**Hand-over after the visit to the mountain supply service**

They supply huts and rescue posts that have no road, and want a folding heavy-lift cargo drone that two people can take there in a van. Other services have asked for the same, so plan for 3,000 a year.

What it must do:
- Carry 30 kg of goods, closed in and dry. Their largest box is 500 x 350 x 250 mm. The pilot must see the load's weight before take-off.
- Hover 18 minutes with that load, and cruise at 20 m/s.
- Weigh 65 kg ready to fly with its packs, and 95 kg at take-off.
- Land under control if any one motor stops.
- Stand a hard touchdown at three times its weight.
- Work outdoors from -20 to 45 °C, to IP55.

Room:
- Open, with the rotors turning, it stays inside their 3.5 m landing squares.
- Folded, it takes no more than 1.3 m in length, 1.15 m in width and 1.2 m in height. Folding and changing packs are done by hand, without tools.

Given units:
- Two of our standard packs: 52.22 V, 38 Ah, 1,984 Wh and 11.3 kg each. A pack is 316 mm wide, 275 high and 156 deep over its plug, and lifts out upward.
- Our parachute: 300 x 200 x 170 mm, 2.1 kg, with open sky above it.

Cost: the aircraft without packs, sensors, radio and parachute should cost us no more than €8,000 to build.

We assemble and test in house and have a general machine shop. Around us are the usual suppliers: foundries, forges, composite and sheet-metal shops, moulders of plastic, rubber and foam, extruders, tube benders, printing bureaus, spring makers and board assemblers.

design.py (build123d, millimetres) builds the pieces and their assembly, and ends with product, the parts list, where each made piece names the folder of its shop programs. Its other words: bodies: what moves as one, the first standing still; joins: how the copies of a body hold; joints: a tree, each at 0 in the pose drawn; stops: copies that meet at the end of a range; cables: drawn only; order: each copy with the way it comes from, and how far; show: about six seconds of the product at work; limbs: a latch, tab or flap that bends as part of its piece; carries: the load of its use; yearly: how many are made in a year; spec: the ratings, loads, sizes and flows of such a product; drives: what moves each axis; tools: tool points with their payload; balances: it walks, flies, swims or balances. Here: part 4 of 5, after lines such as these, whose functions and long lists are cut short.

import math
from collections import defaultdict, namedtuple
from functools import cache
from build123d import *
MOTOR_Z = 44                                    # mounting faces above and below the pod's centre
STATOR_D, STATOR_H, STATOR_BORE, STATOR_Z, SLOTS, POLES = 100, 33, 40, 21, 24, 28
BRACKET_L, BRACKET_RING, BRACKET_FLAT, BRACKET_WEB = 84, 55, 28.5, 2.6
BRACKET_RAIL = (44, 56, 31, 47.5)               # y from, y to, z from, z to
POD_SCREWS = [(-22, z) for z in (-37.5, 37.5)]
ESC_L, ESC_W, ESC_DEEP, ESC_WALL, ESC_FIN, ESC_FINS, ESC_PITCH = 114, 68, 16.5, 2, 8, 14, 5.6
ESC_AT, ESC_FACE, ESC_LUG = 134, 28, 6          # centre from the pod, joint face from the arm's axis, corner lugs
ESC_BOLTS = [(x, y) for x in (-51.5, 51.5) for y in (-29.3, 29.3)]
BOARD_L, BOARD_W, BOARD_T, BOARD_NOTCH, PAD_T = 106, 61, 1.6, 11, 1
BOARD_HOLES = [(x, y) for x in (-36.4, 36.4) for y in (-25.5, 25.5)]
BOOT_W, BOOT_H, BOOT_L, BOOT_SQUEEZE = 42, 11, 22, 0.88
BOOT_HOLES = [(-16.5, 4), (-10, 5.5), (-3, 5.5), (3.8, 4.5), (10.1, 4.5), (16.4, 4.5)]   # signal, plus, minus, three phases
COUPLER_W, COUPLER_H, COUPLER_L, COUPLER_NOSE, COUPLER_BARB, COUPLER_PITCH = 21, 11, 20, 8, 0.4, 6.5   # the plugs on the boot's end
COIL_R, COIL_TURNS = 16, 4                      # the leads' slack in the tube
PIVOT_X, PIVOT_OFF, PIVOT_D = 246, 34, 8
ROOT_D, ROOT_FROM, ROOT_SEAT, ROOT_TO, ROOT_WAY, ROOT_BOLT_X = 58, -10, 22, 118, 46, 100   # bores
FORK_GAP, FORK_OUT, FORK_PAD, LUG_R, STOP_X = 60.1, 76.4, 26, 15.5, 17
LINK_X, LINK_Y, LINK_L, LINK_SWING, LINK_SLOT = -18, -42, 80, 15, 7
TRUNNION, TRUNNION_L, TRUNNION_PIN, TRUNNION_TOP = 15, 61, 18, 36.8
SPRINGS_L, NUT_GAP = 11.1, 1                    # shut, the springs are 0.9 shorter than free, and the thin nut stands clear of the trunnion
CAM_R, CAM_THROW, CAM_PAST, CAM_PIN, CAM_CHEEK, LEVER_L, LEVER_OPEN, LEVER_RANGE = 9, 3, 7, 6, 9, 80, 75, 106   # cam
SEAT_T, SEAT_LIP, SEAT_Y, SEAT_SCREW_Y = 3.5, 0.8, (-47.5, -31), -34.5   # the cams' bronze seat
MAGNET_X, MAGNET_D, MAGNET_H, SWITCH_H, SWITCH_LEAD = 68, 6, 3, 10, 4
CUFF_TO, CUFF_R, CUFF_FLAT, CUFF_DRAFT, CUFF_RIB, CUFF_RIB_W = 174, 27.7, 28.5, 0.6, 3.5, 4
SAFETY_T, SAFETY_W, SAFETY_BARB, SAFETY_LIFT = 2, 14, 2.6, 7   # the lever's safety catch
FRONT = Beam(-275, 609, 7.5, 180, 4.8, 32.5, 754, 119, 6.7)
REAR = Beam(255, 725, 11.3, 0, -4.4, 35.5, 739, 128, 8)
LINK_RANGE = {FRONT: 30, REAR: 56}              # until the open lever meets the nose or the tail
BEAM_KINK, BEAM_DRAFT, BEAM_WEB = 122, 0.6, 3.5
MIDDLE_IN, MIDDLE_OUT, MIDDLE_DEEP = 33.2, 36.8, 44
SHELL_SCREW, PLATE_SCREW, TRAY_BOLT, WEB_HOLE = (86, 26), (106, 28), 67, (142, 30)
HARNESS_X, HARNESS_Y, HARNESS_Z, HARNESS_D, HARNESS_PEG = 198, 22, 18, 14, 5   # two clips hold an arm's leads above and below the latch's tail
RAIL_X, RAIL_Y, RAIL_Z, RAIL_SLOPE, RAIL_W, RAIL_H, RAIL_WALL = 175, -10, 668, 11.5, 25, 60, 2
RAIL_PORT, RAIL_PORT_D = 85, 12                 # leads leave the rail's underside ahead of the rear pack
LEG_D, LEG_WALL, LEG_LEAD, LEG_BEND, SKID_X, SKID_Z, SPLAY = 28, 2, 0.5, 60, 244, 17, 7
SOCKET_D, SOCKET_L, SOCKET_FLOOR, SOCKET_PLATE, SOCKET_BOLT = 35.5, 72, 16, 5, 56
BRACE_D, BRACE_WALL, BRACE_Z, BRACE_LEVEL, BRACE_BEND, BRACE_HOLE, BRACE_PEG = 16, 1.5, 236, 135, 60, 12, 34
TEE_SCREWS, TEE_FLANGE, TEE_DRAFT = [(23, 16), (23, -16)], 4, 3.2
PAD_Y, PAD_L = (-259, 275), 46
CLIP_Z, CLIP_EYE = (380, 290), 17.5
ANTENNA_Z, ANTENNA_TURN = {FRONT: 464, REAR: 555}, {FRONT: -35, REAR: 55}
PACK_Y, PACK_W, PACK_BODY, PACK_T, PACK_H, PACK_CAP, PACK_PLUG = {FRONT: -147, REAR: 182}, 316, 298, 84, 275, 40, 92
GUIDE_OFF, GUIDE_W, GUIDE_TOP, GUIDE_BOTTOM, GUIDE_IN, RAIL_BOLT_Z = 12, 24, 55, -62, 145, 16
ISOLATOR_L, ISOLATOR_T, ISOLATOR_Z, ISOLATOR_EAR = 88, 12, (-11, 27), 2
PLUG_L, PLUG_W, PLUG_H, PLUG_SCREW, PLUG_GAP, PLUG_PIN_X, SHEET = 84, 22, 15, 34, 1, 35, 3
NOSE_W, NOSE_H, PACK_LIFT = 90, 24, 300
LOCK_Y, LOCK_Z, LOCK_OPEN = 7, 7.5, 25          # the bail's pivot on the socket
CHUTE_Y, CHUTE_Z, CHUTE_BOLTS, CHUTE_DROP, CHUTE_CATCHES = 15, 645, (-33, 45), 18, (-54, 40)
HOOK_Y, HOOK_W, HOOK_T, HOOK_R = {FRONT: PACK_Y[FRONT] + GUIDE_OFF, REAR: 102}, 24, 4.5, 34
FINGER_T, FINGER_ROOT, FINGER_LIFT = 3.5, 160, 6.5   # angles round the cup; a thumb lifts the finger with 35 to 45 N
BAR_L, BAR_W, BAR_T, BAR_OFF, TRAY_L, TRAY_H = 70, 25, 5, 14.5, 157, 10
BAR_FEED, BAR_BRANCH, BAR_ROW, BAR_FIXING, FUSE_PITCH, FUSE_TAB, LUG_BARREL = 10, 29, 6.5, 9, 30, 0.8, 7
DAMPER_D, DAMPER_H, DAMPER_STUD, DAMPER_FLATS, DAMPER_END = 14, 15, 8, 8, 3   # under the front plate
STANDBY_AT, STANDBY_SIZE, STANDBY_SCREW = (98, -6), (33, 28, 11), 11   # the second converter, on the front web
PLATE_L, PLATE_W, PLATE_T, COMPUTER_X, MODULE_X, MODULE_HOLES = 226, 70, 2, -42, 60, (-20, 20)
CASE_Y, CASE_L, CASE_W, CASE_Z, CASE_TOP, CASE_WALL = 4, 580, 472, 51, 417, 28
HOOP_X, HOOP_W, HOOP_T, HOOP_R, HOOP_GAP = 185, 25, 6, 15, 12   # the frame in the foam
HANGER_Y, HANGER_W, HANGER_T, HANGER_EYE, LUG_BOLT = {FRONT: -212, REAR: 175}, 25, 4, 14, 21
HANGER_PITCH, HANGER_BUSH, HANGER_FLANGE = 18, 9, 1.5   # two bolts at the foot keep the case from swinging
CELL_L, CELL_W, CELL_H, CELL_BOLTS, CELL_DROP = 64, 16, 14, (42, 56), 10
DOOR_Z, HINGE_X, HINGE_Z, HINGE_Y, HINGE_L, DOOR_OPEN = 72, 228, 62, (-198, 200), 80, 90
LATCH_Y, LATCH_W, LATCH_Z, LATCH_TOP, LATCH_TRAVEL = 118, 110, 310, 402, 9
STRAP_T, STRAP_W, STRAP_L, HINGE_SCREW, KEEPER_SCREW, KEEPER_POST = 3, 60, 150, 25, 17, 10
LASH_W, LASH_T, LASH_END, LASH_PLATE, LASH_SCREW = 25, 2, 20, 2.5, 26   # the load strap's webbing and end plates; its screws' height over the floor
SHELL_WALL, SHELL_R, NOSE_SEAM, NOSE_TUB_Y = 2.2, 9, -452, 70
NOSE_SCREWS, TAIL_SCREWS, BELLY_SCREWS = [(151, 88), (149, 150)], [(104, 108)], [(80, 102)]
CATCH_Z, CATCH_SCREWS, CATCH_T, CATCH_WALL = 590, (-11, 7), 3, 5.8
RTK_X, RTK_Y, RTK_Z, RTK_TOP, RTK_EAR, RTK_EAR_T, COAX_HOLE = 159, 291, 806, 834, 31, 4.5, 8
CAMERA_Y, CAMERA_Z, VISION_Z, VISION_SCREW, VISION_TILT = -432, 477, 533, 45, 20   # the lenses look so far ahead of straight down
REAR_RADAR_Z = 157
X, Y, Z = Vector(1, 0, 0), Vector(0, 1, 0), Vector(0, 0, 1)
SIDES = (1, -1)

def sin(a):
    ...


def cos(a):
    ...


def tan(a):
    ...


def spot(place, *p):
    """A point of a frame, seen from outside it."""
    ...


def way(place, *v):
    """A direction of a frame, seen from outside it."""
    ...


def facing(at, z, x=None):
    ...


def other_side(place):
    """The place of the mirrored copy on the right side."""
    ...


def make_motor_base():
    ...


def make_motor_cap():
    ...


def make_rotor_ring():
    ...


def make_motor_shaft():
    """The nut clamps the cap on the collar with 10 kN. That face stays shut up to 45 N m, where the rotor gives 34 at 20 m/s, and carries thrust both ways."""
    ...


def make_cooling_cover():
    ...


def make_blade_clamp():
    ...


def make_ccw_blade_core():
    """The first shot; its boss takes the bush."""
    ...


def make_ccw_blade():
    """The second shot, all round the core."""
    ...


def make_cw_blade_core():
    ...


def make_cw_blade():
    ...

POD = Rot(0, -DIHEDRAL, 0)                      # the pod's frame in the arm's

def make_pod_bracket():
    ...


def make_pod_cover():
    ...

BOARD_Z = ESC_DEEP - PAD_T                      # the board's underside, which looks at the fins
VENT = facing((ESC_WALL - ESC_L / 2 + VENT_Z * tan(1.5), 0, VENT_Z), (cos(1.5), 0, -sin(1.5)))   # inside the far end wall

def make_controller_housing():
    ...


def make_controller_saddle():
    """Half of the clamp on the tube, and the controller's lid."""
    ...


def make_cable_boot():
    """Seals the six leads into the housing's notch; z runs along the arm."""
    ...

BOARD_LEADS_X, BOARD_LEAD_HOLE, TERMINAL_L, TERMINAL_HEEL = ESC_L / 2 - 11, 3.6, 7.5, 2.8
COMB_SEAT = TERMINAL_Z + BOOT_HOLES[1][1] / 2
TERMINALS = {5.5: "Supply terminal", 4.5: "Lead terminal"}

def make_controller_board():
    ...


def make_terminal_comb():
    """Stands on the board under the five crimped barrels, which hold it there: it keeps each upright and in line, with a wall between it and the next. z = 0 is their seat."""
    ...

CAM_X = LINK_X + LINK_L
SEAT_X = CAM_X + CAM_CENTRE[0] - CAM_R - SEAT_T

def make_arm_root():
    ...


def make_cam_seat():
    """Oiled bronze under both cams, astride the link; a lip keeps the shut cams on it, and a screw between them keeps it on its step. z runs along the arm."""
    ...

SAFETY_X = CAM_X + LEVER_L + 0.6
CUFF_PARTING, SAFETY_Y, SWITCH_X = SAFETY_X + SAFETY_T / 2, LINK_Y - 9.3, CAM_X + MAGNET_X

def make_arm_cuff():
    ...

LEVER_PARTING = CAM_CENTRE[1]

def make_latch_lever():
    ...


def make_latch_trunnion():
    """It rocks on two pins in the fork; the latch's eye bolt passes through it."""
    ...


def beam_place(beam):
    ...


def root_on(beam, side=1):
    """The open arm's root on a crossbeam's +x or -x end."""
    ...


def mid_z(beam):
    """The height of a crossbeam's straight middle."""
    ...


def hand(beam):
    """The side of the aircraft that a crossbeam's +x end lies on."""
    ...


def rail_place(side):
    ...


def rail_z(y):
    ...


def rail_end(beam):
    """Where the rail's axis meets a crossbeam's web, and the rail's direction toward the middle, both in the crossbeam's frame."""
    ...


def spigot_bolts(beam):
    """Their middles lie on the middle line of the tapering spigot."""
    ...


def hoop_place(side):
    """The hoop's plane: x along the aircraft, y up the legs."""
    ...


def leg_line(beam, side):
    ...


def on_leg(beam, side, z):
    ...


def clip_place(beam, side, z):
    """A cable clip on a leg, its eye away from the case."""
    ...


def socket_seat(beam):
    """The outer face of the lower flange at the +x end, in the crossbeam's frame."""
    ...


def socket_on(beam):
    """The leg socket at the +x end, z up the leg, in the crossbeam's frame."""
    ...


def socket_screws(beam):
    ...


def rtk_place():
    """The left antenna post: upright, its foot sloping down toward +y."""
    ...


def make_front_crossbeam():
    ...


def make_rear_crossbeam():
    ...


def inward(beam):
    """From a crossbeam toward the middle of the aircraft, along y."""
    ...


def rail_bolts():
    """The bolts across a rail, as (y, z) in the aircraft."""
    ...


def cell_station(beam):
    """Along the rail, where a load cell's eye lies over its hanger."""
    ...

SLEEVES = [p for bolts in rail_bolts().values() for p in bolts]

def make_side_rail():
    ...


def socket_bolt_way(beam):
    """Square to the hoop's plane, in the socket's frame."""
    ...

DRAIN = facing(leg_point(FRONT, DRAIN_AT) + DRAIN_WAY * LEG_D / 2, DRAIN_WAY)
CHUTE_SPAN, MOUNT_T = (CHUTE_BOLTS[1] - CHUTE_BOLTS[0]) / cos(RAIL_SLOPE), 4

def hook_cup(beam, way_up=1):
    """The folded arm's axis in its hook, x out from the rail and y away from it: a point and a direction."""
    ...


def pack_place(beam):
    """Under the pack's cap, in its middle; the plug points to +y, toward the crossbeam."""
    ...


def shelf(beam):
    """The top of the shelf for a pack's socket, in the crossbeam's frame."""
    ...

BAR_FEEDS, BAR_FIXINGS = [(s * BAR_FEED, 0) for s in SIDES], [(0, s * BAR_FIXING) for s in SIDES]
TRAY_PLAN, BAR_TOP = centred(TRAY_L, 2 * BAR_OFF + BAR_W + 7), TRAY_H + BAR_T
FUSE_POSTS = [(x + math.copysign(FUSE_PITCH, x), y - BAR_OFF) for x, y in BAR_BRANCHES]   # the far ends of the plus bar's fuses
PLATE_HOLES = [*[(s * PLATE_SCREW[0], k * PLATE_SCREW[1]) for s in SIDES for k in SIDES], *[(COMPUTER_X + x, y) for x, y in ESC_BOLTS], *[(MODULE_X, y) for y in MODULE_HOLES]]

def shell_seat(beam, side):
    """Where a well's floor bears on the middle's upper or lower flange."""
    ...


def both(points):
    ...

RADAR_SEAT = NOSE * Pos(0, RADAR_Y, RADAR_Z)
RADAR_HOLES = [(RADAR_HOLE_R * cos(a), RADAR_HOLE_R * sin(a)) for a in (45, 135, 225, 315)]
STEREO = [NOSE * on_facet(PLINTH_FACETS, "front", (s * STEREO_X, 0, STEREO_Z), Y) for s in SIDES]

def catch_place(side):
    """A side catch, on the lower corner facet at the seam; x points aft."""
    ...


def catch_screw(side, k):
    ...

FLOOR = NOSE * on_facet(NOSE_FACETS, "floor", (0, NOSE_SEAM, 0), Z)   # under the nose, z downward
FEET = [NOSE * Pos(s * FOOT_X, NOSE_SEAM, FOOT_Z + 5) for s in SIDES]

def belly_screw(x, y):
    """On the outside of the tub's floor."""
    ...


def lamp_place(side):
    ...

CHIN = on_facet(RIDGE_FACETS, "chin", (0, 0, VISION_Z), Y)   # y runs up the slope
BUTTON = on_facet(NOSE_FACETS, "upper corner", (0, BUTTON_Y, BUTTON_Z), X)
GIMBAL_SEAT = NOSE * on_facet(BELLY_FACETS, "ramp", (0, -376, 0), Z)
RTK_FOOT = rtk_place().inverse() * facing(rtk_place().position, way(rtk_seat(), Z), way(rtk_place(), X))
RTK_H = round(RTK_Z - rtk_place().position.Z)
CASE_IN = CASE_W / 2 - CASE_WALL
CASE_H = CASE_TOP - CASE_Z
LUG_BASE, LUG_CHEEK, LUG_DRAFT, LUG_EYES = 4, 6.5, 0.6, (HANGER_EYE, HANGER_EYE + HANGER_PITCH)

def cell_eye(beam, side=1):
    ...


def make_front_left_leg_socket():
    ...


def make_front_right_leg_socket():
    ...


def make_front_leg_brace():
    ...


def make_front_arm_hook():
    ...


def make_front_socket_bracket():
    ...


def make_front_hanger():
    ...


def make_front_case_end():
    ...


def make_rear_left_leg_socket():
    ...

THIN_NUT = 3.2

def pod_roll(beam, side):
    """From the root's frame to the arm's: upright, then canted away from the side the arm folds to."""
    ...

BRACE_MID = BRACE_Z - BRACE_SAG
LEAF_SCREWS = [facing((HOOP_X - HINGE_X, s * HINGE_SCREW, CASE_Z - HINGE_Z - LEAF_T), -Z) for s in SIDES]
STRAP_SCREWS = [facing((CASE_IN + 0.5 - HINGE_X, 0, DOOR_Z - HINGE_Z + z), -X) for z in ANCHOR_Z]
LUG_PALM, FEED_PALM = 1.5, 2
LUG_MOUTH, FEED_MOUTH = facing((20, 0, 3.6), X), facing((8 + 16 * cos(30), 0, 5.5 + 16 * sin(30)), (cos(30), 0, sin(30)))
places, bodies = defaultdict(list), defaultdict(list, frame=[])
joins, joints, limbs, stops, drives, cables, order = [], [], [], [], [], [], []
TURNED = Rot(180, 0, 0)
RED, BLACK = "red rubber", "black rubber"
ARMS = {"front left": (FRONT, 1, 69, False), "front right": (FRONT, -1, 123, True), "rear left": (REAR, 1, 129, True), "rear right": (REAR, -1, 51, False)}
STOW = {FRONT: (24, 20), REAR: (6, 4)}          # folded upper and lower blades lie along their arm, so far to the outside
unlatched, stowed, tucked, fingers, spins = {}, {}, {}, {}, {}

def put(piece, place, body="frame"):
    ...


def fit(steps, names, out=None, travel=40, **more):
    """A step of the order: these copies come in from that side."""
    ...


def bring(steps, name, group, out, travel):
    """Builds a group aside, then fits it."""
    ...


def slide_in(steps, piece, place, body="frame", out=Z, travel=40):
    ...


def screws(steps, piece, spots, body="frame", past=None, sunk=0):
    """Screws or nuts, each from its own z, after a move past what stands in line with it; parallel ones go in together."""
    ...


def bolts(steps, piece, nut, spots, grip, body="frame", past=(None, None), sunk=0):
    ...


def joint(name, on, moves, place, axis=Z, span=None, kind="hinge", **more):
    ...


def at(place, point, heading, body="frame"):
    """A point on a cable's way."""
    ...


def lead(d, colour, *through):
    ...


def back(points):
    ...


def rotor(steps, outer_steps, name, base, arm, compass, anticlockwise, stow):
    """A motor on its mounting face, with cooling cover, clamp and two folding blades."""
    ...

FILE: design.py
def boxed_board(name, board, place, body, plugs=()):
    """A board on a thermal pad in a finned housing that breathes through a membrane, with the boot for its leads."""
    group, face = [], place * Pos(0, 0, BOARD_Z) * TURNED
    housing = fit(group, put("Controller housing", place, body))
    joins.append([slide_in(group, "Thermal pad", place * Pos(0, 0, BOARD_Z), body, -Z), housing, "glue"])
    joins.append([slide_in(group, "Vent membrane", place * VENT, body, travel=5), housing, "glue"])
    fitted = []
    card = fit(fitted, put(board, face, body))
    if board == "Controller board":
        slide_in(fitted, "Terminal comb", place * Pos(BOARD_LEADS_X, 0, BOARD_Z - BOARD_T + COMB_SEAT), body, -Z, 10)
        pins = [put(TERMINALS[d], place * Pos(BOARD_LEADS_X, y, BOARD_Z - BOARD_T), body) for y, d in BOOT_HOLES[1:]]
        fit(fitted, pins, way(face, Z), 16)
        joins.extend([pin, card, "solder"] for pin in pins)
        bring(group, name + " board", fitted, way(face, Z), 40)
    else:
        fit(group, card, way(face, Z))
    screws(group, "Button screw M3x6, nylon patch", [face * Pos(x, y, BOARD_T) for x, y in BOARD_HOLES], body)
    boot = slide_in(group, "Cable boot", place * Pos(ESC_L / 2 - 3, 0, 0) * Plane.YZ.location, body, -Y)
    joins.append([boot, housing, "glue"])
    joins.extend([fit(group, plug, way(place, X), 10), boot, "glue"] for plug in plugs)   # potted on the ends of its leads
    order.append({"group": name, "steps": group})
    return "@" + name


def through_boot(place, k, body, heavy=False):
    """From a plug or a terminal at the board's end out through the boot's k-th hole."""
    y = BOOT_HOLES[k][0]
    start = ((BOARD_LEADS_X + TERMINAL_L - 1, y, BOOT_H / 2), X) if heavy else ((BOARD_LEADS_X, y, BOARD_Z - BOARD_T - 5.5), (1, 0, -0.6))
    return [at(place, *start, body), *[at(place, (ESC_L / 2 + x, y, BOOT_H / 2), X, body) for x in (0, BOOT_L - 3)]]


def coupler_lead(place, k, body):
    """The k-th lead at the free end of a controller's two plug pairs."""
    y = (COUPLER_W / 2 + 0.3) * (1 if k > 2 else -1) + (k % 3 - 1) * COUPLER_PITCH
    return at(place, (COUPLER_L, y, COUPLER_H / 2), X, body)


def tray_place(beam):
    return beam_place(beam) * facing((0, BEAM_WEB, mid_z(beam)), Y, X)


def on_bar(beam, pole, end, x, y=0, lift=0):
    """On a busbar, x from its middle and turned toward that end; the plus bar is the upper one."""
    return tray_place(beam) * Pos(end * x, y - pole * BAR_OFF, BAR_TOP + lift) * Rot(0, 0, 90 - 90 * end)


def branch_lug(beam, pole, end, row):
    """A controller's lug: on the minus bar, or behind its fuse."""
    return on_bar(beam, pole, end, BAR_BRANCH + FUSE_PITCH * (pole > 0), row * BAR_ROW, FUSE_TAB * (pole > 0))


def branch(beam, pole, end, row):
    return at(branch_lug(beam, pole, end, row) * LUG_MOUTH, (0, 0, 0), Z)


def feed(beam, pole, end):
    return at(on_bar(beam, pole, end, BAR_FEED) * FEED_MOUTH, (0, 0, 0), Z)


def plate_place(beam):
    return beam_place(beam) * facing((0, MIDDLE_DEEP + DAMPER_H * (beam is FRONT), mid_z(beam)), Y, X)


def hub_port(beam, k, edge=1):
    """One of the sealed sockets round the hub in the nose or the tail."""
    return at(plate_place(beam), (MODULE_X + edge * 28, -27 + 6 * (k % 10), PLATE_T + 4 + 5 * (k // 10)), (edge, 0, 0))


def to_channel(beam, side, k):
    """From the hub round the end of the plate into the crossbeam, heading for its +x or -x end."""
    z = mid_z(beam) + 27 - 6 * (k % 10)
    points = [hub_port(beam, k, side)]
    if side < 0:
        points += [at(beam_place(beam), (12, MIDDLE_DEEP + DAMPER_H + 34, z), (-1, 0.5, 0)), at(beam_place(beam), (-104, MIDDLE_DEEP + DAMPER_H + 32, z), (-1, -0.4, 0))] * (beam is FRONT)
    return points + [at(beam_place(beam), (side * (128 if side < 0 and beam is FRONT else 116), MIDDLE_DEEP + 9 + DAMPER_H * (beam is FRONT), z * 0.6 + mid_z(beam) * 0.4), (side, -0.6, 0))]


def coil(root, start, end, body):
    """A lead's loose helix in the arm tube, between two points of its way: it gives 100 when the arm folds."""
    a, b = (spot(root.inverse(), p[1]) for p in (start, end))
    first, last = (math.degrees(math.atan2(p.Z, p.Y)) for p in (a, b))
    turn, run, count = 360 * COIL_TURNS + (last - first + 180) % 360 - 180, b.X - a.X, 4 * COIL_TURNS
    around = math.radians(turn) * COIL_R
    stations = [(a.X + run * k / count, first + turn * k / count) for k in range(1, count)]
    return [start, *[at(root, (x, COIL_R * cos(w), COIL_R * sin(w)), (run, -around * sin(w), around * cos(w)), body) for x, w in stations], end]


def clip_seat(beam, end, level):
    """On the web beside a fork, above (1) or below (-1) the latch's tail; z is up, and y stands off the web."""
    return beam_place(beam) * Pos(end * PIVOT_X, 0, 0) * Rot(0, end * beam.kink, 0) * Pos(end * (HARNESS_X - PIVOT_X), 0, level * HARNESS_Z)


def past_latch(beam, end, level, y, z, body):
    """A lead's way through the upper or lower clip, y and z from the middle of its eye, and into the arm's root."""
    root = beam_place(beam) * root_on(beam, end)
    return [*[at(clip_seat(beam, end, level), (end * x, HARNESS_Y + y, level * z), X * end) for x in (-48, -4, 3)],
            at(root, (ROOT_FROM + 6, -1 - y, math.copysign(HARNESS_Z - 3.5 + z, level * way(root, Z).Z)), X, body)]


FOLD_SIDE = {}


def arm(name, beam, side, compass, anticlockwise):
    end, body = side * hand(beam), name + " arm"
    root = FOLD_SIDE[body] = beam_place(beam) * root_on(beam, end)
    pod, up = root * pod_roll(beam, end), math.copysign(1, way(root, Z).Z)
    upright_pivot = root * Pos(0, PIVOT_OFF, 0) * Rot(90 - 90 * up, 0, 0)
    lamp = pod * Rot(90 + 90 * hand(beam), 0, 0) * Pos(-ESC_AT, 0, (ESC_W + 1.5) / 2)
    steps, last, below = [], [], math.copysign(1, way(lamp, Z).Z)
    stowed[body] = {}
    tube = fit(steps, put(name.capitalize() + " arm tube", root, body))
    cuff, group = slide_in(steps, "Arm cuff", root, body, -X, CUFF_TO), []
    casting = fit(group, put("Arm root", root, body))
    seat = slide_in(group, "Cam seat", root * Pos(SEAT_X, 0, 0) * Plane.YZ.location, body, -X)
    screws(group, "Button screw M3x10, nylon patch", [root * facing((SEAT_X + SEAT_T, SEAT_SCREW_Y, 0), X)], body)
    bring(steps, name + " root with seat", group, way(root, -X), 110)
    sensor = root * facing((SWITCH_X, -CUFF_FLAT, 0), (-sin(CUFF_DRAFT), -cos(CUFF_DRAFT), 0), (cos(CUFF_DRAFT), -sin(CUFF_DRAFT), 0))
    joins.extend([[cuff, tube, "glue"], [slide_in(steps, "Latch switch", sensor, body), cuff, "glue"]])
    joins.extend([slide_in(steps, "Pivot bush", upright_pivot * Rot(turn, 0, 0) * Pos(0, 0, ROOT_D / 2), body, travel=12), casting, "press"] for turn in (0, 180))
    lead(2, BLACK, *to_channel(beam, end, 2), *past_latch(beam, end, -below, 3, 3, body), at(root, (ROOT_BOLT_X, -18, 0), X, body),
         at(root, (SWITCH_X + 5, 0, 0), X, body), at(root, (SWITCH_X + 60, 7, 0), X, body), at(root, (SWITCH_X + 67, 0, 0), -Y, body), at(root, (SWITCH_X + 60, -7, 0), -X, body),   # its slack
         at(root, (SWITCH_X + 12, -9, 0), -X, body), at(sensor, (0, 0, -7), Z, body), at(sensor, (0, 0, 0), Z, body))
    bracket = slide_in(steps, "Pod bracket", pod, body, X, 100)
    mouth = slide_in(steps, "Root grommet", root * facing(X * ROOT_FROM, -X), body, travel=10)
    joins.extend([[tube, casting, "glue"], [tube, bracket, "glue"], [mouth, casting, "glue"]])
    bolts(steps, "Screw M5x70", "Lock nut M5", [root * Pos(ROOT_BOLT_X, 0, 0) * Rot(90 - 90 * up, 0, 0) * Pos(0, 0, ROOT_D / 2 + 1.5)], ROOT_D + 3, body)
    bolts(steps, "Screw M5x65", "Lock nut M5", [pod * Pos(0, 0, BRACKET_FLAT)], 2 * BRACKET_FLAT, body)
    for level, s in (("upper", 1), ("lower", -1)):
        rotor(steps, last, f"{name} {level}", pod * POD * Rot(90 - 90 * s, 0, 0) * Pos(0, 0, MOTOR_Z), body, compass, anticlockwise == (s > 0), STOW[beam][s < 0])
    saddles = []
    for s in SIDES:
        middle_plane = pod * facing((-ESC_AT, 0, 0), Y * s, X)
        controller = middle_plane * Pos(0, 0, ESC_FACE)
        saddles.append(slide_in(steps, "Controller saddle", middle_plane, body))
        # Supply and motor: the live side of each pair is the socket, so they can't be swapped. One half belongs to the controller; the other is free on its leads,
        # and draws off toward the pod's tip.
        couplers = middle_plane * Pos(ESC_L / 2 - 3 + BOOT_L + COUPLER_L, 0, BRACKET_FLAT)
        pairs = [[put(piece, couplers * Pos(0, -k * (COUPLER_W / 2 + 0.3), 0) * Rot(0, 0, 90 - 90 * k), body) for piece in ("Power plug", "Power socket")[::k]] for k in SIDES]
        fit(steps, boxed_board(f"{name} controller {(3 - s) // 2}", "Controller board", controller, body, [near for near, _ in pairs]), way(controller, Z), 30)
        joins.extend([f"{piece}-{len(places[piece])}", saddles[-1], "glue"] for piece in ("Controller housing", "Cable boot"))   # a bead of silicone sealant round the lid
        for near, far in pairs:
            joins.append([fit(steps, far, way(couplers, X), 75), near, "snap"])
        for k, (_, d) in enumerate(BOOT_HOLES):
            lead(d, RED if k == 1 else BLACK, *through_boot(controller, k, body, k > 0))
        for k, colour in enumerate((BLACK, RED, BLACK)):   # signal, plus and minus: from the crossbeam through the hinge and the tube, round its end and back
            z, near = -s * BOOT_HOLES[k][0], s * math.copysign(1, way(pod, Y).dot(way(root, Y)))
            level = (0, 8, -8)[k]
            start = [branch(beam, 3 - 2 * k, end, s)] if k else to_channel(beam, end, 4 + (s > 0))
            lead(BOOT_HOLES[k][1], colour, *start, *(past_latch(beam, end, 3 - 2 * k, -2.9 * near, -2, body) if k else past_latch(beam, end, s, -1.5, 3.4, body)),
                 *coil(root, at(root, (ROOT_BOLT_X + 20, 11 * near, up * level), X, body), at(pod, (-20, 9 * s, level), X, body), body),
                 at(pod, (BRACKET_L / 2 + 3, 8 * s, level), X, body), at(pod, (BRACKET_L / 2 + 20, 25 * s, (level + z) / 2), Y * s, body), at(pod, (BRACKET_L / 2 + 3, 41 * s, z), -X, body),
                 *back([coupler_lead(couplers, k, body)]))
        for k in range(3):   # the three phases
            y = s * (26 - 9 * k)
            lead(BOOT_HOLES[3 + k][1], BLACK, coupler_lead(couplers, 3 + k, body), at(pod, (BRACKET_L / 2 - 4, 35 * s, -s * BOOT_HOLES[3 + k][0]), X, body),
                 at(pod * POD, (54 - 3 * k, y + 2 * s, -s * 38), (-0.2, -0.3 * s, -s), body), at(pod * POD, (math.sqrt(42 ** 2 - y * y), y, -s * (MOTOR_Z + STATOR_Z - 5.5)), (-0.3, 0, -s), body))
    bolts(steps, "Screw M4x75", "Lock nut M4", [controller * Pos(x, y, ESC_LUG) for x, y in ESC_BOLTS], 2 * (ESC_FACE + ESC_LUG), body)
    for s in SIDES:
        cover = pod * POD * Rot(90 - 90 * s, 0, 0)
        slide_in(steps, "Pod cover", cover, body, Y, 90)
        screws(steps, "Button screw M4x8, nylon patch", [cover * facing((x, BRACKET_RAIL[1] + 2, z), Y) for x, z in POD_SCREWS], body)
    joins.append([slide_in(steps, "Position lamp", lamp, body), saddles[0], "glue"])
    lead(2, BLACK, *to_channel(beam, end, 1), *past_latch(beam, end, below, 3, 3, body),
         *coil(root, at(root, (ROOT_BOLT_X + 20, 7, 16 * up * below), X, body), at(lamp, (ESC_AT - 20, 7, -19), X, body), body),
         at(lamp, (ESC_AT + BRACKET_L / 2 + 2, 7, -19), X, body), at(lamp, (ESC_AT + BRACKET_L / 2 + 11, 10, -12), Z, body),
         at(lamp, (ESC_AT + BRACKET_L / 2, 13, -5), -X, body), at(lamp, (ESC_AT - BRACKET_L / 2, 13, -6), -X, body), at(lamp, (70, 9, -8), -X, body), at(lamp, (61, 5, -1), (-0.4, -0.3, 1), body), at(lamp, (51.6, 0, 2), -X, body))
    bring(order, body + " assembly", steps, way(root, X), 80)
    bolts(order, "Fitted bolt M8x90", "Lock nut M8", [upright_pivot * Pos(0, 0, FORK_OUT / 2)], FORK_OUT)   # 0.1 of end play
    anchor, cam = root * Pos(LINK_X, LINK_Y, 0), root * Pos(CAM_X, LINK_Y, 0)
    link, lever = name + " latch link", name + " latch lever"
    # The lock nut sets the latch: shut, the springs pull the root onto the fork with 1.6 kN, three times what the rotors put on it, and lose a ninth of that
    # to each 0.1 of wear. The thin nut only keeps the open link from sliding back.
    behind, group = anchor * facing(X * -TRUNNION / 2, -X), []
    fit(group, put("Latch eye bolt", cam, link))
    slide_in(group, "Thin nut M6, thread lock", behind * Pos(0, 0, -TRUNNION - NUT_GAP - THIN_NUT), link, Z, 44)
    order.append({"group": link + " with nut", "steps": group})
    fit(order, f"@{link} with nut", path=[tuple(way(root, X) * 37.8), tuple(way(root, -Y) * 40)])
    aside = way(root, -Y) * 50
    fit(order, put("Disc spring pack", behind, link), path=[tuple(way(root, -X) * 23.5), tuple(aside)])
    screws(order, "Lock nut M6", [behind * Pos(0, 0, SPRINGS_L)], link, past=aside)
    group = []
    handle = fit(group, put("Latch lever", cam, lever))
    joins.append([slide_in(group, "Lever magnet", cam * facing((MAGNET_X, LEVER_PARTING - MAGNET_H, 0), Y), lever, travel=5), handle, "glue"])
    order.append({"group": lever + " with magnet", "steps": group})
    safety = name + " latch catch"
    fit(order, f"@{lever} with magnet", way(root, X - Y).normalized(), 40, turn={"at": tuple(cam.position), "axis": tuple(way(root, -Z)), "angle": LEVER_OPEN})
    joins.append([slide_in(order, "Lever pin", cam * Pos(0, 0, -9), lever, Z * up, 25), handle, "press"])
    limbs.append({"name": safety, "of": cuff, "box": [[SAFETY_X - 4, SAFETY_Y - 9, -SAFETY_W], [SAFETY_X + 11, -31, SAFETY_W]],
                  "at": tuple(spot(root, CUFF_PARTING, -31, 0)), "axis": tuple(way(root, Z)), "range": [0, SAFETY_LIFT]})
    unlatched[body] = {safety: SAFETY_LIFT, lever: LEVER_OPEN, link: LINK_SWING}
    joint(link, "frame", link, anchor, -Z, [0, LINK_RANGE[beam]], after={safety: SAFETY_LIFT, lever: LEVER_OPEN}, holds_by=[handle, seat])
    joint(lever, link, lever, cam, -Z, [0, LEVER_RANGE], after={safety: SAFETY_LIFT}, holds_by=[handle, cuff])
    joint(name + " fold", "frame", body, root * Pos(0, PIVOT_OFF, 0), Z, [0, beam.fold], holds_by=[handle, seat])
    fingers[body] = {HOOK[beam, side] + " finger": FINGER_LIFT}
    stops.extend([{"joint": name + " fold", "at": 0, "between": [casting, CROSSBEAM[beam]]}, {"joint": name + " fold", "at": beam.fold, "between": [cuff, HOOK[beam, side]]},
                  {"joint": lever, "at": 0, "between": [handle, casting]}])
    return last


# Frame
CROSSBEAM, HOOK, RAIL_WAY = {FRONT: fit(order, put("Front crossbeam", beam_place(FRONT)))}, {}, way(rail_place(1), Y)
fit(order, [put("Side rail", rail_place(s)) for s in SIDES], RAIL_WAY, 70)
CROSSBEAM[REAR] = fit(order, put("Rear crossbeam", beam_place(REAR)), RAIL_WAY, 70)
for name, (b, s, *_) in ARMS.items():
    anchor = beam_place(b) * root_on(b, s * hand(b)) * Pos(LINK_X, LINK_Y, 0)
    joins.extend([slide_in(order, "Harness clip", clip_seat(b, s * hand(b), level) * facing(Y * (BEAM_WEB + 1.5), Y, X), travel=60), CROSSBEAM[b], "snap"] for level in SIDES)
    fit(order, put("Latch trunnion", anchor, name + " latch link"), way(beam_place(b), Y), 30)
    joins.extend([slide_in(order, "Trunnion pin", anchor * Rot(turn, 0, 0) * Pos(0, 0, TRUNNION_TOP - TRUNNION_PIN), travel=20), CROSSBEAM[b], "press"] for turn in (0, 180))
joins.extend([f"Side rail-{k}", casting, "glue"] for k in (1, 2) for casting in CROSSBEAM.values())   # epoxy on the spigots: 3 MPa at full thrust
for s in SIDES:
    on_rail = lambda use, x, out=1: [facing((s * x, y, z), X * s * out) for y, z in rail_bolts()[use]]
    outer, inner = RAIL_X + RAIL_W / 2, RAIL_X - RAIL_W / 2
    for b in (FRONT, REAR):
        cell = rail_place(s) * Pos(0, cell_station(b), -RAIL_H / 2) * Rot(0, 0, 180 - b.turn)
        slide_in(order, "Load cell", cell, out=-Z)
        screws(order, "Button screw M5x10, thread lock", [cell * Pos(0, d, RAIL_WALL) for d in CELL_BOLTS], sunk=RAIL_H - 6)
    joins.append([slide_in(order, "Rail grommet", rail_place(s) * Pos(0, RAIL_PORT, -RAIL_H / 2) * TURNED, travel=10), f"Side rail-{(3 - s) // 2}", "snap"])
    fit(order, [put("Rail sleeve", facing((s * RAIL_X - RAIL_W / 2 + RAIL_WALL, y, z), X)) for y, z in SLEEVES], X, RAIL_W)
    bolts(order, "Button screw M5x35", "Lock nut M5", on_rail("spigot", outer), RAIL_W, past=(None, Z * 200))
    for b in (FRONT, REAR):
        y = PACK_Y[b] + inward(b) * GUIDE_OFF
        slide_in(order, "Pack guide", facing((s * GUIDE_IN, y, rail_z(y)), X * s, Y * s), out=-Z)
        hook, (centre, _), k = facing((s * outer, HOOK_Y[b], rail_z(HOOK_Y[b])), -Y * s, X * s), hook_cup(b), hand(b)
        HOOK[b, s] = slide_in(order, "Front arm hook" if b is FRONT else "Rear arm hook", hook, out=X)
        x, y, _ = centre + Vector(cos(FINGER_ROOT), sin(FINGER_ROOT)) * (HOOK_R + FINGER_T / 2)
        heights = sorted((k * y, k * (y + 32)))
        limbs.append({"name": HOOK[b, s] + " finger", "of": HOOK[b, s], "box": [[x - 5, heights[0], -HOOK_W], [x + 66, heights[1], HOOK_W]],
                      "at": tuple(spot(hook, x, k * y, 0)), "axis": tuple(way(hook, Z * k)), "range": [0, FINGER_LIFT]})
    for use, sunk, hook in (("front guide", 4, HOOK_T), ("rear guide", 4, 0), ("rear hook", 0, HOOK_T)):
        for place in on_rail(use, inner - sunk, -1):
            bolts(order, "Screw M5x40", "Lock nut M5", [place], sunk + RAIL_W + hook, past=(Z * 200, Y * 30 if hook else None), sunk=15)

# Power distribution
# The wired busbars are coated with silicone against rain
LOCK, HOLDER, COMPUTER = {}, {}, plate_place(FRONT) * Pos(COMPUTER_X, 0, PLATE_T) * Rot(0, 0, 180)
for b, word in ((FRONT, "Front"), (REAR, "Rear")):
    frame, tray, group = beam_place(b), tray_place(b), []
    fit(group, put(word + " socket bracket", frame))
    plug = frame * shelf(b)
    bail, lock = plug * Pos(0, LOCK_Y, LOCK_Z), word.lower() + " pack lock"
    socket, LOCK[b] = put("Pack socket", plug), put("Pack lock", bail, lock)
    fit(group, [socket, LOCK[b]], way(plug, Z))
    joint(lock, "frame", lock, bail, -X, [0, LOCK_OPEN], holds_by=[LOCK[b], socket])
    screws(group, "Button screw M4x10, nylon patch", [plug * Pos(s * PLUG_SCREW, 0, -SHEET) * TURNED for s in SIDES])
    bring(order, word + " socket", group, way(frame, -Y), 40)
    group = []
    fit(group, put("Busbar tray", tray))
    screws(group, "Insert M5", [tray * Pos(x, y, BAR_TOP) for x, y in FUSE_POSTS])
    bring(order, word + " tray", group, way(tray, Z), 60)
    isolator, right = frame * Pos(0, -SHEET, mid_z(b)), -hand(b)
    slide_in(order, "Bay isolator", isolator, out=-Y, travel=30)
    bolts(order, "Screw M4x20", "Lock nut M4", [tray * Pos(s * TRAY_BOLT, 0, 2) for s in SIDES], 2 + BEAM_WEB + SHEET + ISOLATOR_EAR)
    for s in SIDES:
        bar = tray * Pos(0, s * BAR_OFF, TRAY_H)
        slide_in(order, "Busbar", bar)
        screws(order, "Tapping screw 2.9x13", [bar * Pos(x, y, BAR_T) for x, y in BAR_FIXINGS])
        joins.append([slide_in(order, "Grommet", frame * facing((s * WEB_HOLE[0], BEAM_WEB + 1.5, mid_z(b)), Y), travel=12), CROSSBEAM[b], "snap"])
        # each pole of the pack's socket: by a flat strap to the isolator, then beside the other through the right side of the web, and on to its bar
        colour = RED if s > 0 else BLACK
        lead(3, colour, at(plug, (s * 14, -PLUG_W / 2, 7), -Y), at(plug, (s * 14, -PLUG_W / 2 - 9, -3), -Z), at(isolator, (s * 14, -ISOLATOR_T / 2, ISOLATOR_Z[1]), -Z))
        lead(10, colour, *[at(isolator, (right * x, -ISOLATOR_T / 2, 16 + 5.2 * s), X * right) for x in (ISOLATOR_L / 2, 82)], at(isolator, (right * 122, -8, 3 + 5.2 * s), (right, 0, -0.25)),
             at(isolator, (right * WEB_HOLE[0], SHEET + 2, 5.2 * s), (right * 0.3, 1, 0)), at(frame, (right * 105, 37, mid_z(b) + s * 11), X * -right), *back([feed(b, s, right)]))
    fuses = [on_bar(b, 1, end, BAR_BRANCH, row * BAR_ROW) for end in SIDES for row in SIDES]
    fit(order, [put("Branch fuse", p) for p in fuses], way(tray, Z))
    screws(order, "Button screw M5x8, thread lock", [p * Pos(0, 0, FUSE_TAB) for p in fuses])
    # the pack's data line: through the left side of the web, to the hub
    lead(3, BLACK, at(plug, (-right * PLUG_L / 2, -6, 4), (-right, -0.3, -0.3)), at(frame, (-right * 100, -9, mid_z(b) + 26), (-right, 0, -0.6)), at(frame, (-right * (WEB_HOLE[0] - 4), 2, mid_z(b)), Y),
         *back(to_channel(b, -right, 6)))
    # each pair of bars feeds a converter through a fuse of its own
    HOLDER[b] = frame * facing((99, BEAM_WEB, mid_z(b) + 16), Y, X)
    joins.append([slide_in(order, "Converter fuse", HOLDER[b], travel=60), CROSSBEAM[b], "glue"])
    lead(3, RED, feed(b, 1, 1), at(HOLDER[b], (-32, 0, 32), X), at(HOLDER[b], (-10, 0, 11), -Z))
standby, (length, _, height) = beam_place(FRONT) * facing((STANDBY_AT[0], BEAM_WEB, mid_z(FRONT) + STANDBY_AT[1]), Y, X), STANDBY_SIZE
slide_in(order, "Standby converter", standby, travel=60)
screws(order, "Button screw M4x8, nylon patch", [standby * Pos(s * STANDBY_SCREW, 0, -BEAM_WEB) * TURNED for s in SIDES])
lead(3, RED, at(HOLDER[FRONT], (15, 0, 6), X), at(standby, (length / 2 + 8, -13, 7), Y), at(standby, (length / 2, -4, 7), -X))
lead(3, BLACK, feed(FRONT, -1, 1), at(standby, (-31, 7, 32), X), at(standby, (-10, 7, height), -Z))
lead(3, BLACK, at(standby, (10, -7, height), Z), at(standby, (19, -7, 44), Z), *back(to_channel(FRONT, 1, 13)))


def into_rail(b, side, x, lane):
    """From a crossbeam's channel through its spigot, over or under the two bolts, to the guide's bolts; x and lane are the lead's place in the spigot."""
    (at_web, run), end = rail_end(b), side * hand(b)
    middle, last = run - Z * (run.Z / 2), spigot_bolts(b)[-1]
    return [at(beam_place(b), (end * (RAIL_X - 22), 20, at_web.Z + lane), (end, -0.2, 0)), at(beam_place(b), (end * RAIL_X + hand(b) * x, BEAM_WEB + 1, at_web.Z + lane), middle),
            at(beam_place(b), (end * RAIL_X + hand(b) * x, last.Y, last.Z + lane), middle), at(rail_place(side), (x, hand(b) * 180, lane * 0.5), Y * inward(b))]


def along_rail(side, x, lane):
    return [*into_rail(FRONT, side, x, lane), *back(into_rail(REAR, side, x, lane))]


def out_of_rail(side, x, lane, y):
    """From the rear crossbeam's channel to the grommet in a rail's underside."""
    rail = rail_place(side)
    return [*into_rail(REAR, side, x, lane), at(rail, (x / 2, RAIL_PORT + 26, lane * 0.5), -Y), at(rail, (0, RAIL_PORT + y, 3 - RAIL_H / 2), -Z), at(rail, (0, RAIL_PORT + y, -RAIL_H / 2 - 2), -Z)]


for s in SIDES:   # both ties between the two pairs of bars lie together in the left rail, so that their fields cancel at the compass; each rail has one signal trunk
    to_tie = lambda b: [feed(b, s, hand(b)), at(beam_place(b), (hand(b) * 100, 34, mid_z(b) + s * 12), X * hand(b))]
    lead(8, RED if s > 0 else BLACK, *to_tie(FRONT), *along_rail(1, -2.2, s * 9), *back(to_tie(REAR)))
    lead(5, BLACK, *(through_boot(COMPUTER, 1, "frame") if s > 0 else to_channel(FRONT, 1, 7)), *along_rail(s, 3.9, 12), *back(to_channel(REAR, s, 7)))
    lead(3, RED if s > 0 else BLACK, at(HOLDER[REAR], (15, 0, 6), X) if s > 0 else feed(REAR, s, 1), at(beam_place(REAR), (124, 44, mid_z(REAR) + s * 14), Y), *back([hub_port(REAR, 14 - 2 * s)]))
y, behind_plate = -BOOT_HOLES[2][0], MIDDLE_DEEP + 2 - BEAM_WEB   # the flight computer's own feed from the standby converter
lead(BOOT_HOLES[2][1], BLACK, *through_boot(COMPUTER, 2, "frame"), at(plate_place(FRONT), (-134, y, -4), -Z), at(plate_place(FRONT), (-112, y, -12), X),
     at(standby, (-32, -8, behind_plate), X), at(standby, (-4, -7, height), -Z))

for k in (0, 3, 4, 5):   # from the flight computer to the hub
    y = -BOOT_HOLES[k][0]
    lead(BOOT_HOLES[k][1], BLACK, *through_boot(COMPUTER, k, "frame"), at(plate_place(FRONT), (-134, y, 24), Z), at(plate_place(FRONT), (-100, y, 42), X), at(plate_place(FRONT), (0, y, 42), X), at(plate_place(FRONT), (MODULE_X - 27, y, PLATE_T + 18), (1, 0, -1)))

# Landing gear
for s, side_word in zip(SIDES, ("left", "right")):
    group, hoop = [], hoop_place(s)
    tube = fit(group, put("Landing hoop", hoop))
    for y in PAD_Y:
        joins.append([fit(group, put("Skid pad", facing((s * SKID_X, y - PAD_L / 2, SKID_Z), Y)), along=tube), tube, "glue"])
    joins.append([slide_in(group, "Leg plug", hoop * DRAIN, travel=8), tube, "snap"])
    seats = []
    for b, word in ((FRONT, "Front"), (REAR, "Rear")):
        up, out = leg_line(b, s)[1], Vector(s * cos(ANTENNA_TURN[b]), sin(ANTENNA_TURN[b]), 0)
        joins.extend([slide_in(group, "Cable clip", clip_place(b, s, z), travel=400), tube, "clamp"] for z in CLIP_Z[::-1])
        antenna = facing(on_leg(b, s, ANTENNA_Z[b]), up, out - up * out.dot(up))
        joins.append([slide_in(group, "Leg antenna", antenna, travel=160), tube, "clamp"])
        socket = beam_place(b) * socket_on(b)
        seat = [beam_place(b) * socket_seat(b) * Pos(x, y, -SOCKET_PLATE) * TURNED for x, y in socket_screws(b)]
        bolt = socket * facing(socket_bolt_way(b) * (SOCKET_D / 2 + 0.1) - Z * SOCKET_BOLT, socket_bolt_way(b))
        if s != hand(b):
            socket, seat, bolt = other_side(socket), [other_side(p) for p in seat], other_side(bolt)
        slide_in(group, f"{word} {side_word} leg socket", socket, travel=70)
        bolts(group, "Screw M5x45", "Lock nut M5", [bolt], SOCKET_D + 0.2)
        seats += seat
        if b is FRONT:
            coax = to_channel(b, s * hand(b), 8)
        else:   # the rear antennas' coax comes from the radio in the nose through the right rail, and the left one's crosses behind the rear plate
            coax = [*to_channel(FRONT, 1, 15 + s), *along_rail(-1, -3, 10 + 2 * s), *[at(beam_place(b), (x, MIDDLE_DEEP - 2.5, mid_z(b)), X) for x in (-118, 112)] * (s > 0)]
        lead(3, BLACK, *coax, at(beam_place(b), (s * hand(b) * 140, 72, -25), (0.2 * s * hand(b), 0.3, -1)), at(antenna, (36, 0, 33), -Z))
    bring(order, side_word + " hoop", group, Vector(s * 0.2, 0, -1).normalized(), 60)
    for k, b in enumerate((FRONT, REAR)):
        screws(order, "Screw M4x12, thread lock", seats[4 * k:4 * k + 2], past=X * -s * 110 + Y * hand(b) * 200 - Z * 60)
        screws(order, "Screw M4x12, thread lock", seats[4 * k + 2:4 * k + 4], past=X * s * 200 - Z * 30)
for b in (FRONT, REAR):
    brace, group = Pos(0, on_leg(b, 1, BRACE_Z).Y, BRACE_MID), []
    fit(group, put("Front leg brace" if b is FRONT else "Rear leg brace", brace))
    slide_in(group, "Compass" if b is FRONT else "Rear radar", brace, out=-Z)
    screws(group, "Screw M4x25, nylon patch", [brace * Pos(s * BRACE_HOLE, 0, BRACE_D / 2) for s in SIDES])
    bring(order, "front brace" if b is FRONT else "rear brace", group, Y * hand(b), 60)
    for s in SIDES:
        inward_way = way(hoop_place(s), Z) * -s
        tee = facing(on_leg(b, s, BRACE_Z), inward_way.cross(leg_line(b, s)[1]), inward_way)
        for half in (tee, tee * TURNED):
            slide_in(order, "Brace tee", half)
        bolts(order, "Screw M4x14", "Lock nut M4", [tee * Pos(x, y, TEE_FLANGE) for x, y in TEE_SCREWS], 2 * TEE_FLANGE)
    start = (29, 0, -23) if b is FRONT else (80, 6, REAR_RADAR_Z - BRACE_MID + 25)
    lead(4, BLACK, *to_channel(b, hand(b), 9), at(beam_place(b), (hand(b) * 134, 74, -25), (0.2 * hand(b), 0.2, -1)), at(Pos(on_leg(b, 1, ANTENNA_Z[b])), (-24, hand(b) * 14, 0), -leg_line(b, 1)[1]),
         *[at(clip_place(b, 1, z), (CLIP_EYE, 0, 0), -Z) for z in CLIP_Z], at(brace, (150, hand(b) * 14, -16), (-1, 0, -0.2)), at(brace, start, -X))

# Arms
propellers = [step for name, row in ARMS.items() for step in arm(name, *row)]
for j in joints:
    if j["name"].endswith("fold"):   # one side after the other, its rear arm first: so the weight stays between the pads with the packs out
        first = [j["moves"].replace("front", "rear")] * j["moves"].startswith("front")
        j["after"] = {k: v for a in [*first, j["moves"]] for k, v in {**stowed[a], **unlatched[a]}.items()} | {a.replace("arm", "fold"): REAR.fold for a in first} | fingers[j["moves"]]

# The leads go on their bars, and the avionics over them; the flight computer's plate, 0.41 kg, floats on four dampers at 9 Hz or less in every direction
# and rocks at 15 Hz: below the rotors' 18.6 Hz in empty hover
for b, word in ((FRONT, "Front"), (REAR, "Rear")):
    plate, group = plate_place(b), []
    for piece, palm, spots in (("Cable lug", LUG_PALM, [branch_lug(b, pole, end, row) for pole in SIDES for end in SIDES for row in SIDES]),
                               ("Feed lug", FEED_PALM, [on_bar(b, pole, end, BAR_FEED) for pole in SIDES for end in SIDES])):
        fit(order, [put(piece, p) for p in spots], way(plate, Z))
        screws(order, "Button screw M5x8, thread lock", [p * Pos(0, 0, palm) for p in spots])
    sheet = fit(group, put("Avionics plate", plate))
    slide_in(group, "Radio and signal hub" if b is FRONT else "Converter and signal hub", plate * Pos(MODULE_X, 0, PLATE_T))
    screws(group, "Button screw M4x8, nylon patch", [plate * Pos(MODULE_X, y, 0) * TURNED for y in MODULE_HOLES])
    if b is FRONT:
        fit(order, [put("Damper", plate * Pos(x, y, -DAMPER_H)) for x, y in PLATE_HOLES[:4]], way(plate, Z), 10)
        fit(group, boxed_board("flight computer", "Flight board", COMPUTER, "frame"), way(plate, Z))
        joins.extend([f"{piece}-{len(places[piece])}", sheet, "glue"] for piece in ("Controller housing", "Cable boot"))   # a bead of silicone sealant
        bolts(group, "Screw M4x14", "Lock nut M4", [COMPUTER * Pos(x, y, ESC_LUG) for x, y in ESC_BOLTS], ESC_LUG + PLATE_T)
    bring(order, word + " avionics", group, way(plate, Z), 40)
    screws(order, "Lock nut M4" if b is FRONT else "Button screw M4x8, nylon patch", [plate * Pos(x, y, PLATE_T) for x, y in PLATE_HOLES[:4]])

# Nose
nose, group = beam_place(FRONT), []
fit(group, put("Belly pan", nose))
gimbal = Pos(0, CAMERA_Y, CAMERA_Z)
yoke, camera = put("Gimbal yoke", gimbal), put("Pilot camera", gimbal, "camera")
fit(group, [yoke, camera], way(nose * GIMBAL_SEAT, Z))
screws(group, "Button screw M4x8, nylon patch", [nose * GIMBAL_SEAT * Pos(s * 22, 0, -SHELL_WALL) * TURNED for s in SIDES])
bring(order, "belly", group, way(nose, -Z), 60)
screws(order, "Button screw M4x10, nylon patch", [nose * Pos(x, y, shell_seat(FRONT, -1) - 2.5) * TURNED for x, y in both([SHELL_SCREW])])
joint("camera tilt", "frame", "camera", gimbal, X, [0, 90])
drives.append({"joint": "camera tilt", "by": [yoke, camera], "rated": 0.03, "peak": 0.08, "speed": 100, "brake": False})
fit(order, put("Nose tub", nose), way(nose * FLOOR, -Z) * 0.1 - Y, 120)
screws(order, "Tapping screw 3.9x13", [nose * Pos(belly_screw(x, y) - Z * 2.5) * TURNED for x, y in both(BELLY_SCREWS)])
group = []
top = fit(group, put("Nose top", nose))
fit(group, [put("Radar base", nose * RADAR_SEAT), put("Radome", nose * RADAR_SEAT)], Z, 40)
screws(group, "Button screw M4x10, nylon patch", [nose * RADAR_SEAT * Pos(x, y, -3) * TURNED for x, y in RADAR_HOLES])
for p in STEREO:
    joins.append([slide_in(group, "Stereo camera", nose * p), top, "glue"])
bring(order, "nose roof", group, way(nose, Z), 130)
screws(order, "Button screw M4x10, nylon patch", [nose * Pos(x, y, shell_seat(FRONT, 1) + 2.5) for x, y in both([SHELL_SCREW])])
screws(order, "Tapping screw 3.9x13", [nose * Pos(x, y, 2.5) for x, y in both(NOSE_SCREWS)])
group = []
cover = fit(group, put("Nose cover", Pos()))
for s in SIDES:
    lamp = fit(group, [put("Lamp", lamp_place(s)), *[put("Lamp lens", lamp_place(s) * Pos(k * 13, 0, 2)) for k in SIDES]], -Y, 30)
    joins.extend([[lamp, cover, "glue"], [slide_in(group, "Cover plug", BUTTON if s > 0 else other_side(BUTTON), travel=8), cover, "snap"]])
slide_in(group, "Vision module", CHIN)
screws(group, "Button screw M3x6, nylon patch", [CHIN * Pos(s * VISION_SCREW, 0, -SHELL_WALL) * TURNED for s in SIDES])
bring(order, "nose front", group, -Y, 60)
screws(order, "Tapping screw 3.9x13", [nose * f * facing((0, -2.5, 0), -Y) for f in FEET])
for s in SIDES:
    slide_in(order, "Nose catch", nose * catch_place(s))
    screws(order, "Tapping screw 2.9x9.5", [nose * catch_screw(s, k) * Pos(0, 0, CATCH_T) for k in (0, 1)])
for k, (place, point, heading) in enumerate([(nose * RADAR_SEAT, (0, 0, 0), Z), *[(nose * p, (0, 0, -12), Z) for p in STEREO], *[(lamp_place(s), (0, 0, -7), Z) for s in SIDES], (CHIN, (0, 0, 0), Z)]):
    lead(4, BLACK, at(plate_place(FRONT), (MODULE_X - 18 + 6 * k, 30, PLATE_T + 18), Z), at(place, Vector(point) - heading * 22, heading), at(place, point, heading))
lead(4, BLACK, at(plate_place(FRONT), (MODULE_X - 20, 32, PLATE_T + 12), (-0.3, 1, 0.5)), at(nose * GIMBAL_SEAT, (0, 0, -22), Z), at(nose * GIMBAL_SEAT, (0, 0, 0), Z))

# Tail
tail = beam_place(REAR)
for s in SIDES:
    post, group = rtk_place() if s > 0 else other_side(rtk_place()), []
    joins.append([slide_in(order, "Small grommet", post * RTK_FOOT, travel=12), CROSSBEAM[REAR], "snap"])
    fit(group, put("Antenna post", post))
    slide_in(group, "RTK antenna", post * Pos(0, 0, RTK_H))
    screws(group, "Lock nut M8", [post * Pos(0, 0, RTK_H - 2.5) * TURNED])
    bring(order, f"RTK post {(3 - s) // 2}", group, Z, 30)
    screws(order, "Button screw M4x10, nylon patch", [post * Pos(k * RTK_EAR, 0, 0) * RTK_FOOT * Pos(0, 0, RTK_EAR_T) for k in SIDES])
    lead(3, BLACK, *to_channel(REAR, s, 0), at(tail, (s * 145, 36, 6), (s, -0.2, 0.5)), at(post * RTK_FOOT, (0, 0, -9), Z), at(post * RTK_FOOT, (0, 0, 3), Z), at(post, (0, 0, RTK_H - 14), Z))
slide_in(order, "Tail tub", tail, out=-Z, travel=90)
screws(order, "Button screw M4x10, nylon patch", [tail * Pos(x, y, shell_seat(REAR, -1) - 2.5) * TURNED for x, y in both([SHELL_SCREW])])
slide_in(order, "Tail top", tail, travel=110)
screws(order, "Button screw M4x10, nylon patch", [tail * Pos(x, y, shell_seat(REAR, 1) + 2.5) for x, y in both([SHELL_SCREW])])
screws(order, "Tapping screw 3.9x13", [tail * Pos(x, y, 2.5) for x, y in both(TAIL_SCREWS)])

# Parachute and load cell leads
chute = Pos(0, CHUTE_Y, CHUTE_Z)
fit(order, [put("Parachute box", chute), put("Parachute lid", chute)], Z, 160)
for s in SIDES:
    y = sum(CHUTE_BOLTS) / 2
    mount = facing((s * (RAIL_X + RAIL_W / 2), y, rail_z(y) - CHUTE_DROP), X * s, RAIL_WAY * s)
    slide_in(order, "Parachute mount", mount)
    screws(order, "Screw M5x40, nylon patch", [mount * Pos(k * CHUTE_SPAN / 2, 0, MOUNT_T) for k in SIDES])
# Beside the rear pack's way these leads lie inside the rails
lead(4, BLACK, *to_channel(REAR, -1, 6), *out_of_rail(-1, -3, -9, -1.5), at(chute, (-139, 66, -12), X))
for s in SIDES:
    lead(2.5, BLACK, *to_channel(FRONT, -s, 3), at(beam_place(FRONT), (-s * (WEB_HOLE[0] + 9), 2, mid_z(FRONT)), -Y), at(Pos(cell_eye(FRONT, s)), (-s * 24, 0, -2), Y),
         at(Pos(cell_eye(FRONT, s)), (-s * CELL_W, 38, 8), (s, 1, 0)))
    lead(2.5, BLACK, *to_channel(REAR, s, 3), *out_of_rail(s, 4.6, -11, 2), at(rail_place(s), (0, cell_station(REAR) - CELL_L, -RAIL_H / 2 - CELL_DROP), Y))

# Cargo case: expanded polypropylene, bonded with polyolefin hot melt, which also fills the 1.5 at both ends of the fixed wall and the 1 on each side of the hoops in the roof
case, group = Pos(0, CASE_Y, CASE_Z), []
fit(group, [put("Case hoop", case * Pos(s * HOOP_X, 0, 0)) for s in SIDES])
lugs = [Pos(s * HOOP_X, y, CASE_TOP) * Rot(0, 0, 90 - 90 * s) for s in SIDES for y in HANGER_Y.values()]
fit(group, [put("Hanger lug", p) for p in lugs], Z)
bolts(group, "Button screw M5x20", "Lock nut M5", [p * Pos(0, s * LUG_BOLT, LUG_BASE) for p in lugs for s in SIDES], LUG_BASE + HOOP_T)
floor = fit(group, put("Case panel", case * Pos(0, 0, CASE_WALL) * Rot(0, 180, 0)), path=[[0, 0, 22], [450, 0, 0]])
roof = fit(group, put("Case panel", case * Pos(0, 0, CASE_H - CASE_WALL)), path=[[0, 0, -22], [450, 0, 0]])
joins.extend([panel, f"Case hoop-{k}", "glue"] for panel in (floor, roof) for k in (1, 2))
for b, word in ((FRONT, "Front"), (REAR, "Rear")):
    cap = slide_in(group, word + " case end", case * facing((0, hand(b) * CASE_L / 2, 0), Y * hand(b), X * -hand(b)))
    joins.extend([[cap, floor, "glue"], [cap, roof, "glue"]])
wall = slide_in(group, "Case wall", facing((-CASE_IN, CASE_Y, DOOR_Z), -X, -Y))
joins.extend([[wall, floor, "glue"], [wall, roof, "glue"]])
fit(group, put("Load strap", case), X, 450)
screws(group, "Button screw M5x8, thread lock", [case * facing((s * HOOP_X, k * (CASE_L / 2 - LASH_PLATE), CASE_WALL + LASH_SCREW), Y * -k) for s in SIDES for k in SIDES])
door_place, latch, door_group = facing((CASE_IN + 0.5, CASE_Y, DOOR_Z), X, Y), facing((CASE_IN + 0.5, LATCH_Y, LATCH_Z), X, Y), []
keeper = slide_in(group, "Latch keeper", latch, out=-Y)
screws(group, "Button screw M5x20, nylon patch", [Pos(HOOP_X, LATCH_Y + s * KEEPER_SCREW, CASE_TOP) for s in SIDES])
seal = slide_in(group, "Door seal", door_place)
joins.extend([seal, side, "glue"] for side in (floor, roof, "Front case end-1", "Rear case end-1"))
door = fit(door_group, put("Case door", door_place, "door"))
housing, slider = put("Latch housing", latch, "door"), put("Latch slider", latch, "latch")
fit(door_group, [housing, slider], X, 50)
joins.append([housing, door, "glue"])
for y in HINGE_Y:
    hinge = Pos(HINGE_X, y, HINGE_Z)
    joins.extend([slide_in(door_group, "Foam anchor", hinge * p * Pos(0, 0, -STRAP_T), "door"), door, "glue"] for p in STRAP_SCREWS)
    leaf, flap = put("Hinge leaf", hinge), put("Hinge flap", hinge, "door")
    fit(door_group, [leaf, flap], -X, 50)
    screws(door_group, "Button screw M4x10, nylon patch", [hinge * p for p in STRAP_SCREWS], "door")
    joins.append([flap, door, "glue"])
order.append({"group": "case door", "steps": door_group})
fit(group, "@case door", path=[[0, 0, -LATCH_TRAVEL], [70, 0, 0]])
screws(group, "Button screw M5x10, thread lock", [Pos(HINGE_X, y, HINGE_Z) * p for y in HINGE_Y for p in LEAF_SCREWS])
bring(order, "cargo case", group, X, 540)
joint("door", "frame", "door", Pos(HINGE_X, CASE_Y, HINGE_Z), Y, [0, DOOR_OPEN], after={"door latch": LATCH_TRAVEL}, holds_by=[slider, keeper])
joint("door latch", "door", "latch", latch, -Y, [0, LATCH_TRAVEL], "slide", holds_by=[slider, housing])
for b, word in ((FRONT, "Front"), (REAR, "Rear")):
    for s in SIDES:
        low, high = Vector(s * (HOOP_X - HANGER_T / 2), HANGER_Y[b], CASE_TOP + HANGER_EYE), cell_eye(b, s)
        fit(order, put(word + " hanger", facing(low, X * s, high - low)), X * s, 120)
        bush = facing(high + X * s * (HANGER_T + 0.2), X * s)   # the screw clamps the bush, and the hanger turns on that
        slide_in(order, "Hanger bush", bush, travel=10)
        screws(order, "Button screw M6x20, thread lock", [bush * Pos(0, 0, HANGER_FLANGE)])
        for z in LUG_EYES:
            bolts(order, "Screw M6x20", "Lock nut M6", [facing(low + Vector(s * HANGER_T, 0, z - HANGER_EYE), X * s)], HANGER_T + LUG_CHEEK - (z - 7) * tan(2 * LUG_DRAFT))

# Propellers and packs
order.extend(propellers)
for k, (b, word) in enumerate(((FRONT, "front"), (REAR, "rear"))):
    body = word + " pack"
    pack = fit(order, put("Battery pack", pack_place(b), body), Z, 330, aside={LOCK[b]: tuple(way(pack_place(b), Y) * 9)})
    joint(body, "frame", body, pack_place(b), Z, [0, PACK_LIFT], "slide", comes_out=True, after={body + " lock": LOCK_OPEN}, holds_by="hand")
    stops.append({"joint": body, "at": 0, "between": [pack, f"Pack guide-{k + 1}"]})


def copies(piece, shape):
    return [place * shape for place in places[piece]]


if __name__ == "__main__":
    assembly = Compound(children=[
        *copies("Front crossbeam", make_front_crossbeam()),  # Front crossbeam
        *copies("Rear crossbeam", make_rear_crossbeam()),  # Rear crossbeam
        *copies("Side rail", make_side_rail()),  # Side rail
        *copies("Arm root", make_arm_root()),  # Arm root
        *copies("Latch lever", make_latch_lever()),  # Latch lever
        *copies("Latch trunnion", make_latch_trunnion()),  # Latch trunnion
        *copies("Cam seat", make_cam_seat()),  # Cam seat
        *copies("Arm cuff", make_arm_cuff()),  # Arm cuff
        *copies("Pod bracket", make_pod_bracket()),  # Pod bracket
        *copies("Pod cover", make_pod_cover()),  # Pod cover
        *copies("Controller saddle", make_controller_saddle()),  # Controller saddle
        *copies("Controller housing", make_controller_housing()),  # Controller housing
        *copies("Controller board", make_controller_board()),  # Controller board
        *copies("Cable boot", make_cable_boot()),  # Cable boot
        *copies("Terminal comb", make_terminal_comb()),  # Terminal comb
        *copies("Motor base", make_motor_base()),  # Motor base
        *copies("Motor cap", make_motor_cap()),  # Motor cap
        *copies("Motor shaft", make_motor_shaft()),  # Motor shaft
        *copies("Rotor ring", make_rotor_ring()),  # Rotor ring
        *copies("Cooling cover", make_cooling_cover()),  # Cooling cover
        *copies("Blade clamp", make_blade_clamp()),  # Blade clamp
        *copies("CCW blade core", make_ccw_blade_core()),  # CCW blade core
        *copies("CW blade core", make_cw_blade_core()),  # CW blade core
        *copies("CCW blade", make_ccw_blade()),  # CCW blade
        *copies("CW blade", make_cw_blade()),  # CW blade
        *copies("Front left leg socket", make_front_left_leg_socket()),  # Front left leg socket
        *copies("Front right leg socket", make_front_right_leg_socket()),  # Front right leg socket
        *copies("Front leg brace", make_front_leg_brace()),  # Front leg brace
        *copies("Front arm hook", make_front_arm_hook()),  # Front arm hook
        *copies("Front socket bracket", make_front_socket_bracket()),  # Front socket bracket
        *copies("Front hanger", make_front_hanger()),  # Front hanger
        *copies("Front case end", make_front_case_end()),  # Front case end
        *copies("Rear left leg socket", make_rear_left_leg_socket()),  # Rear left leg socket
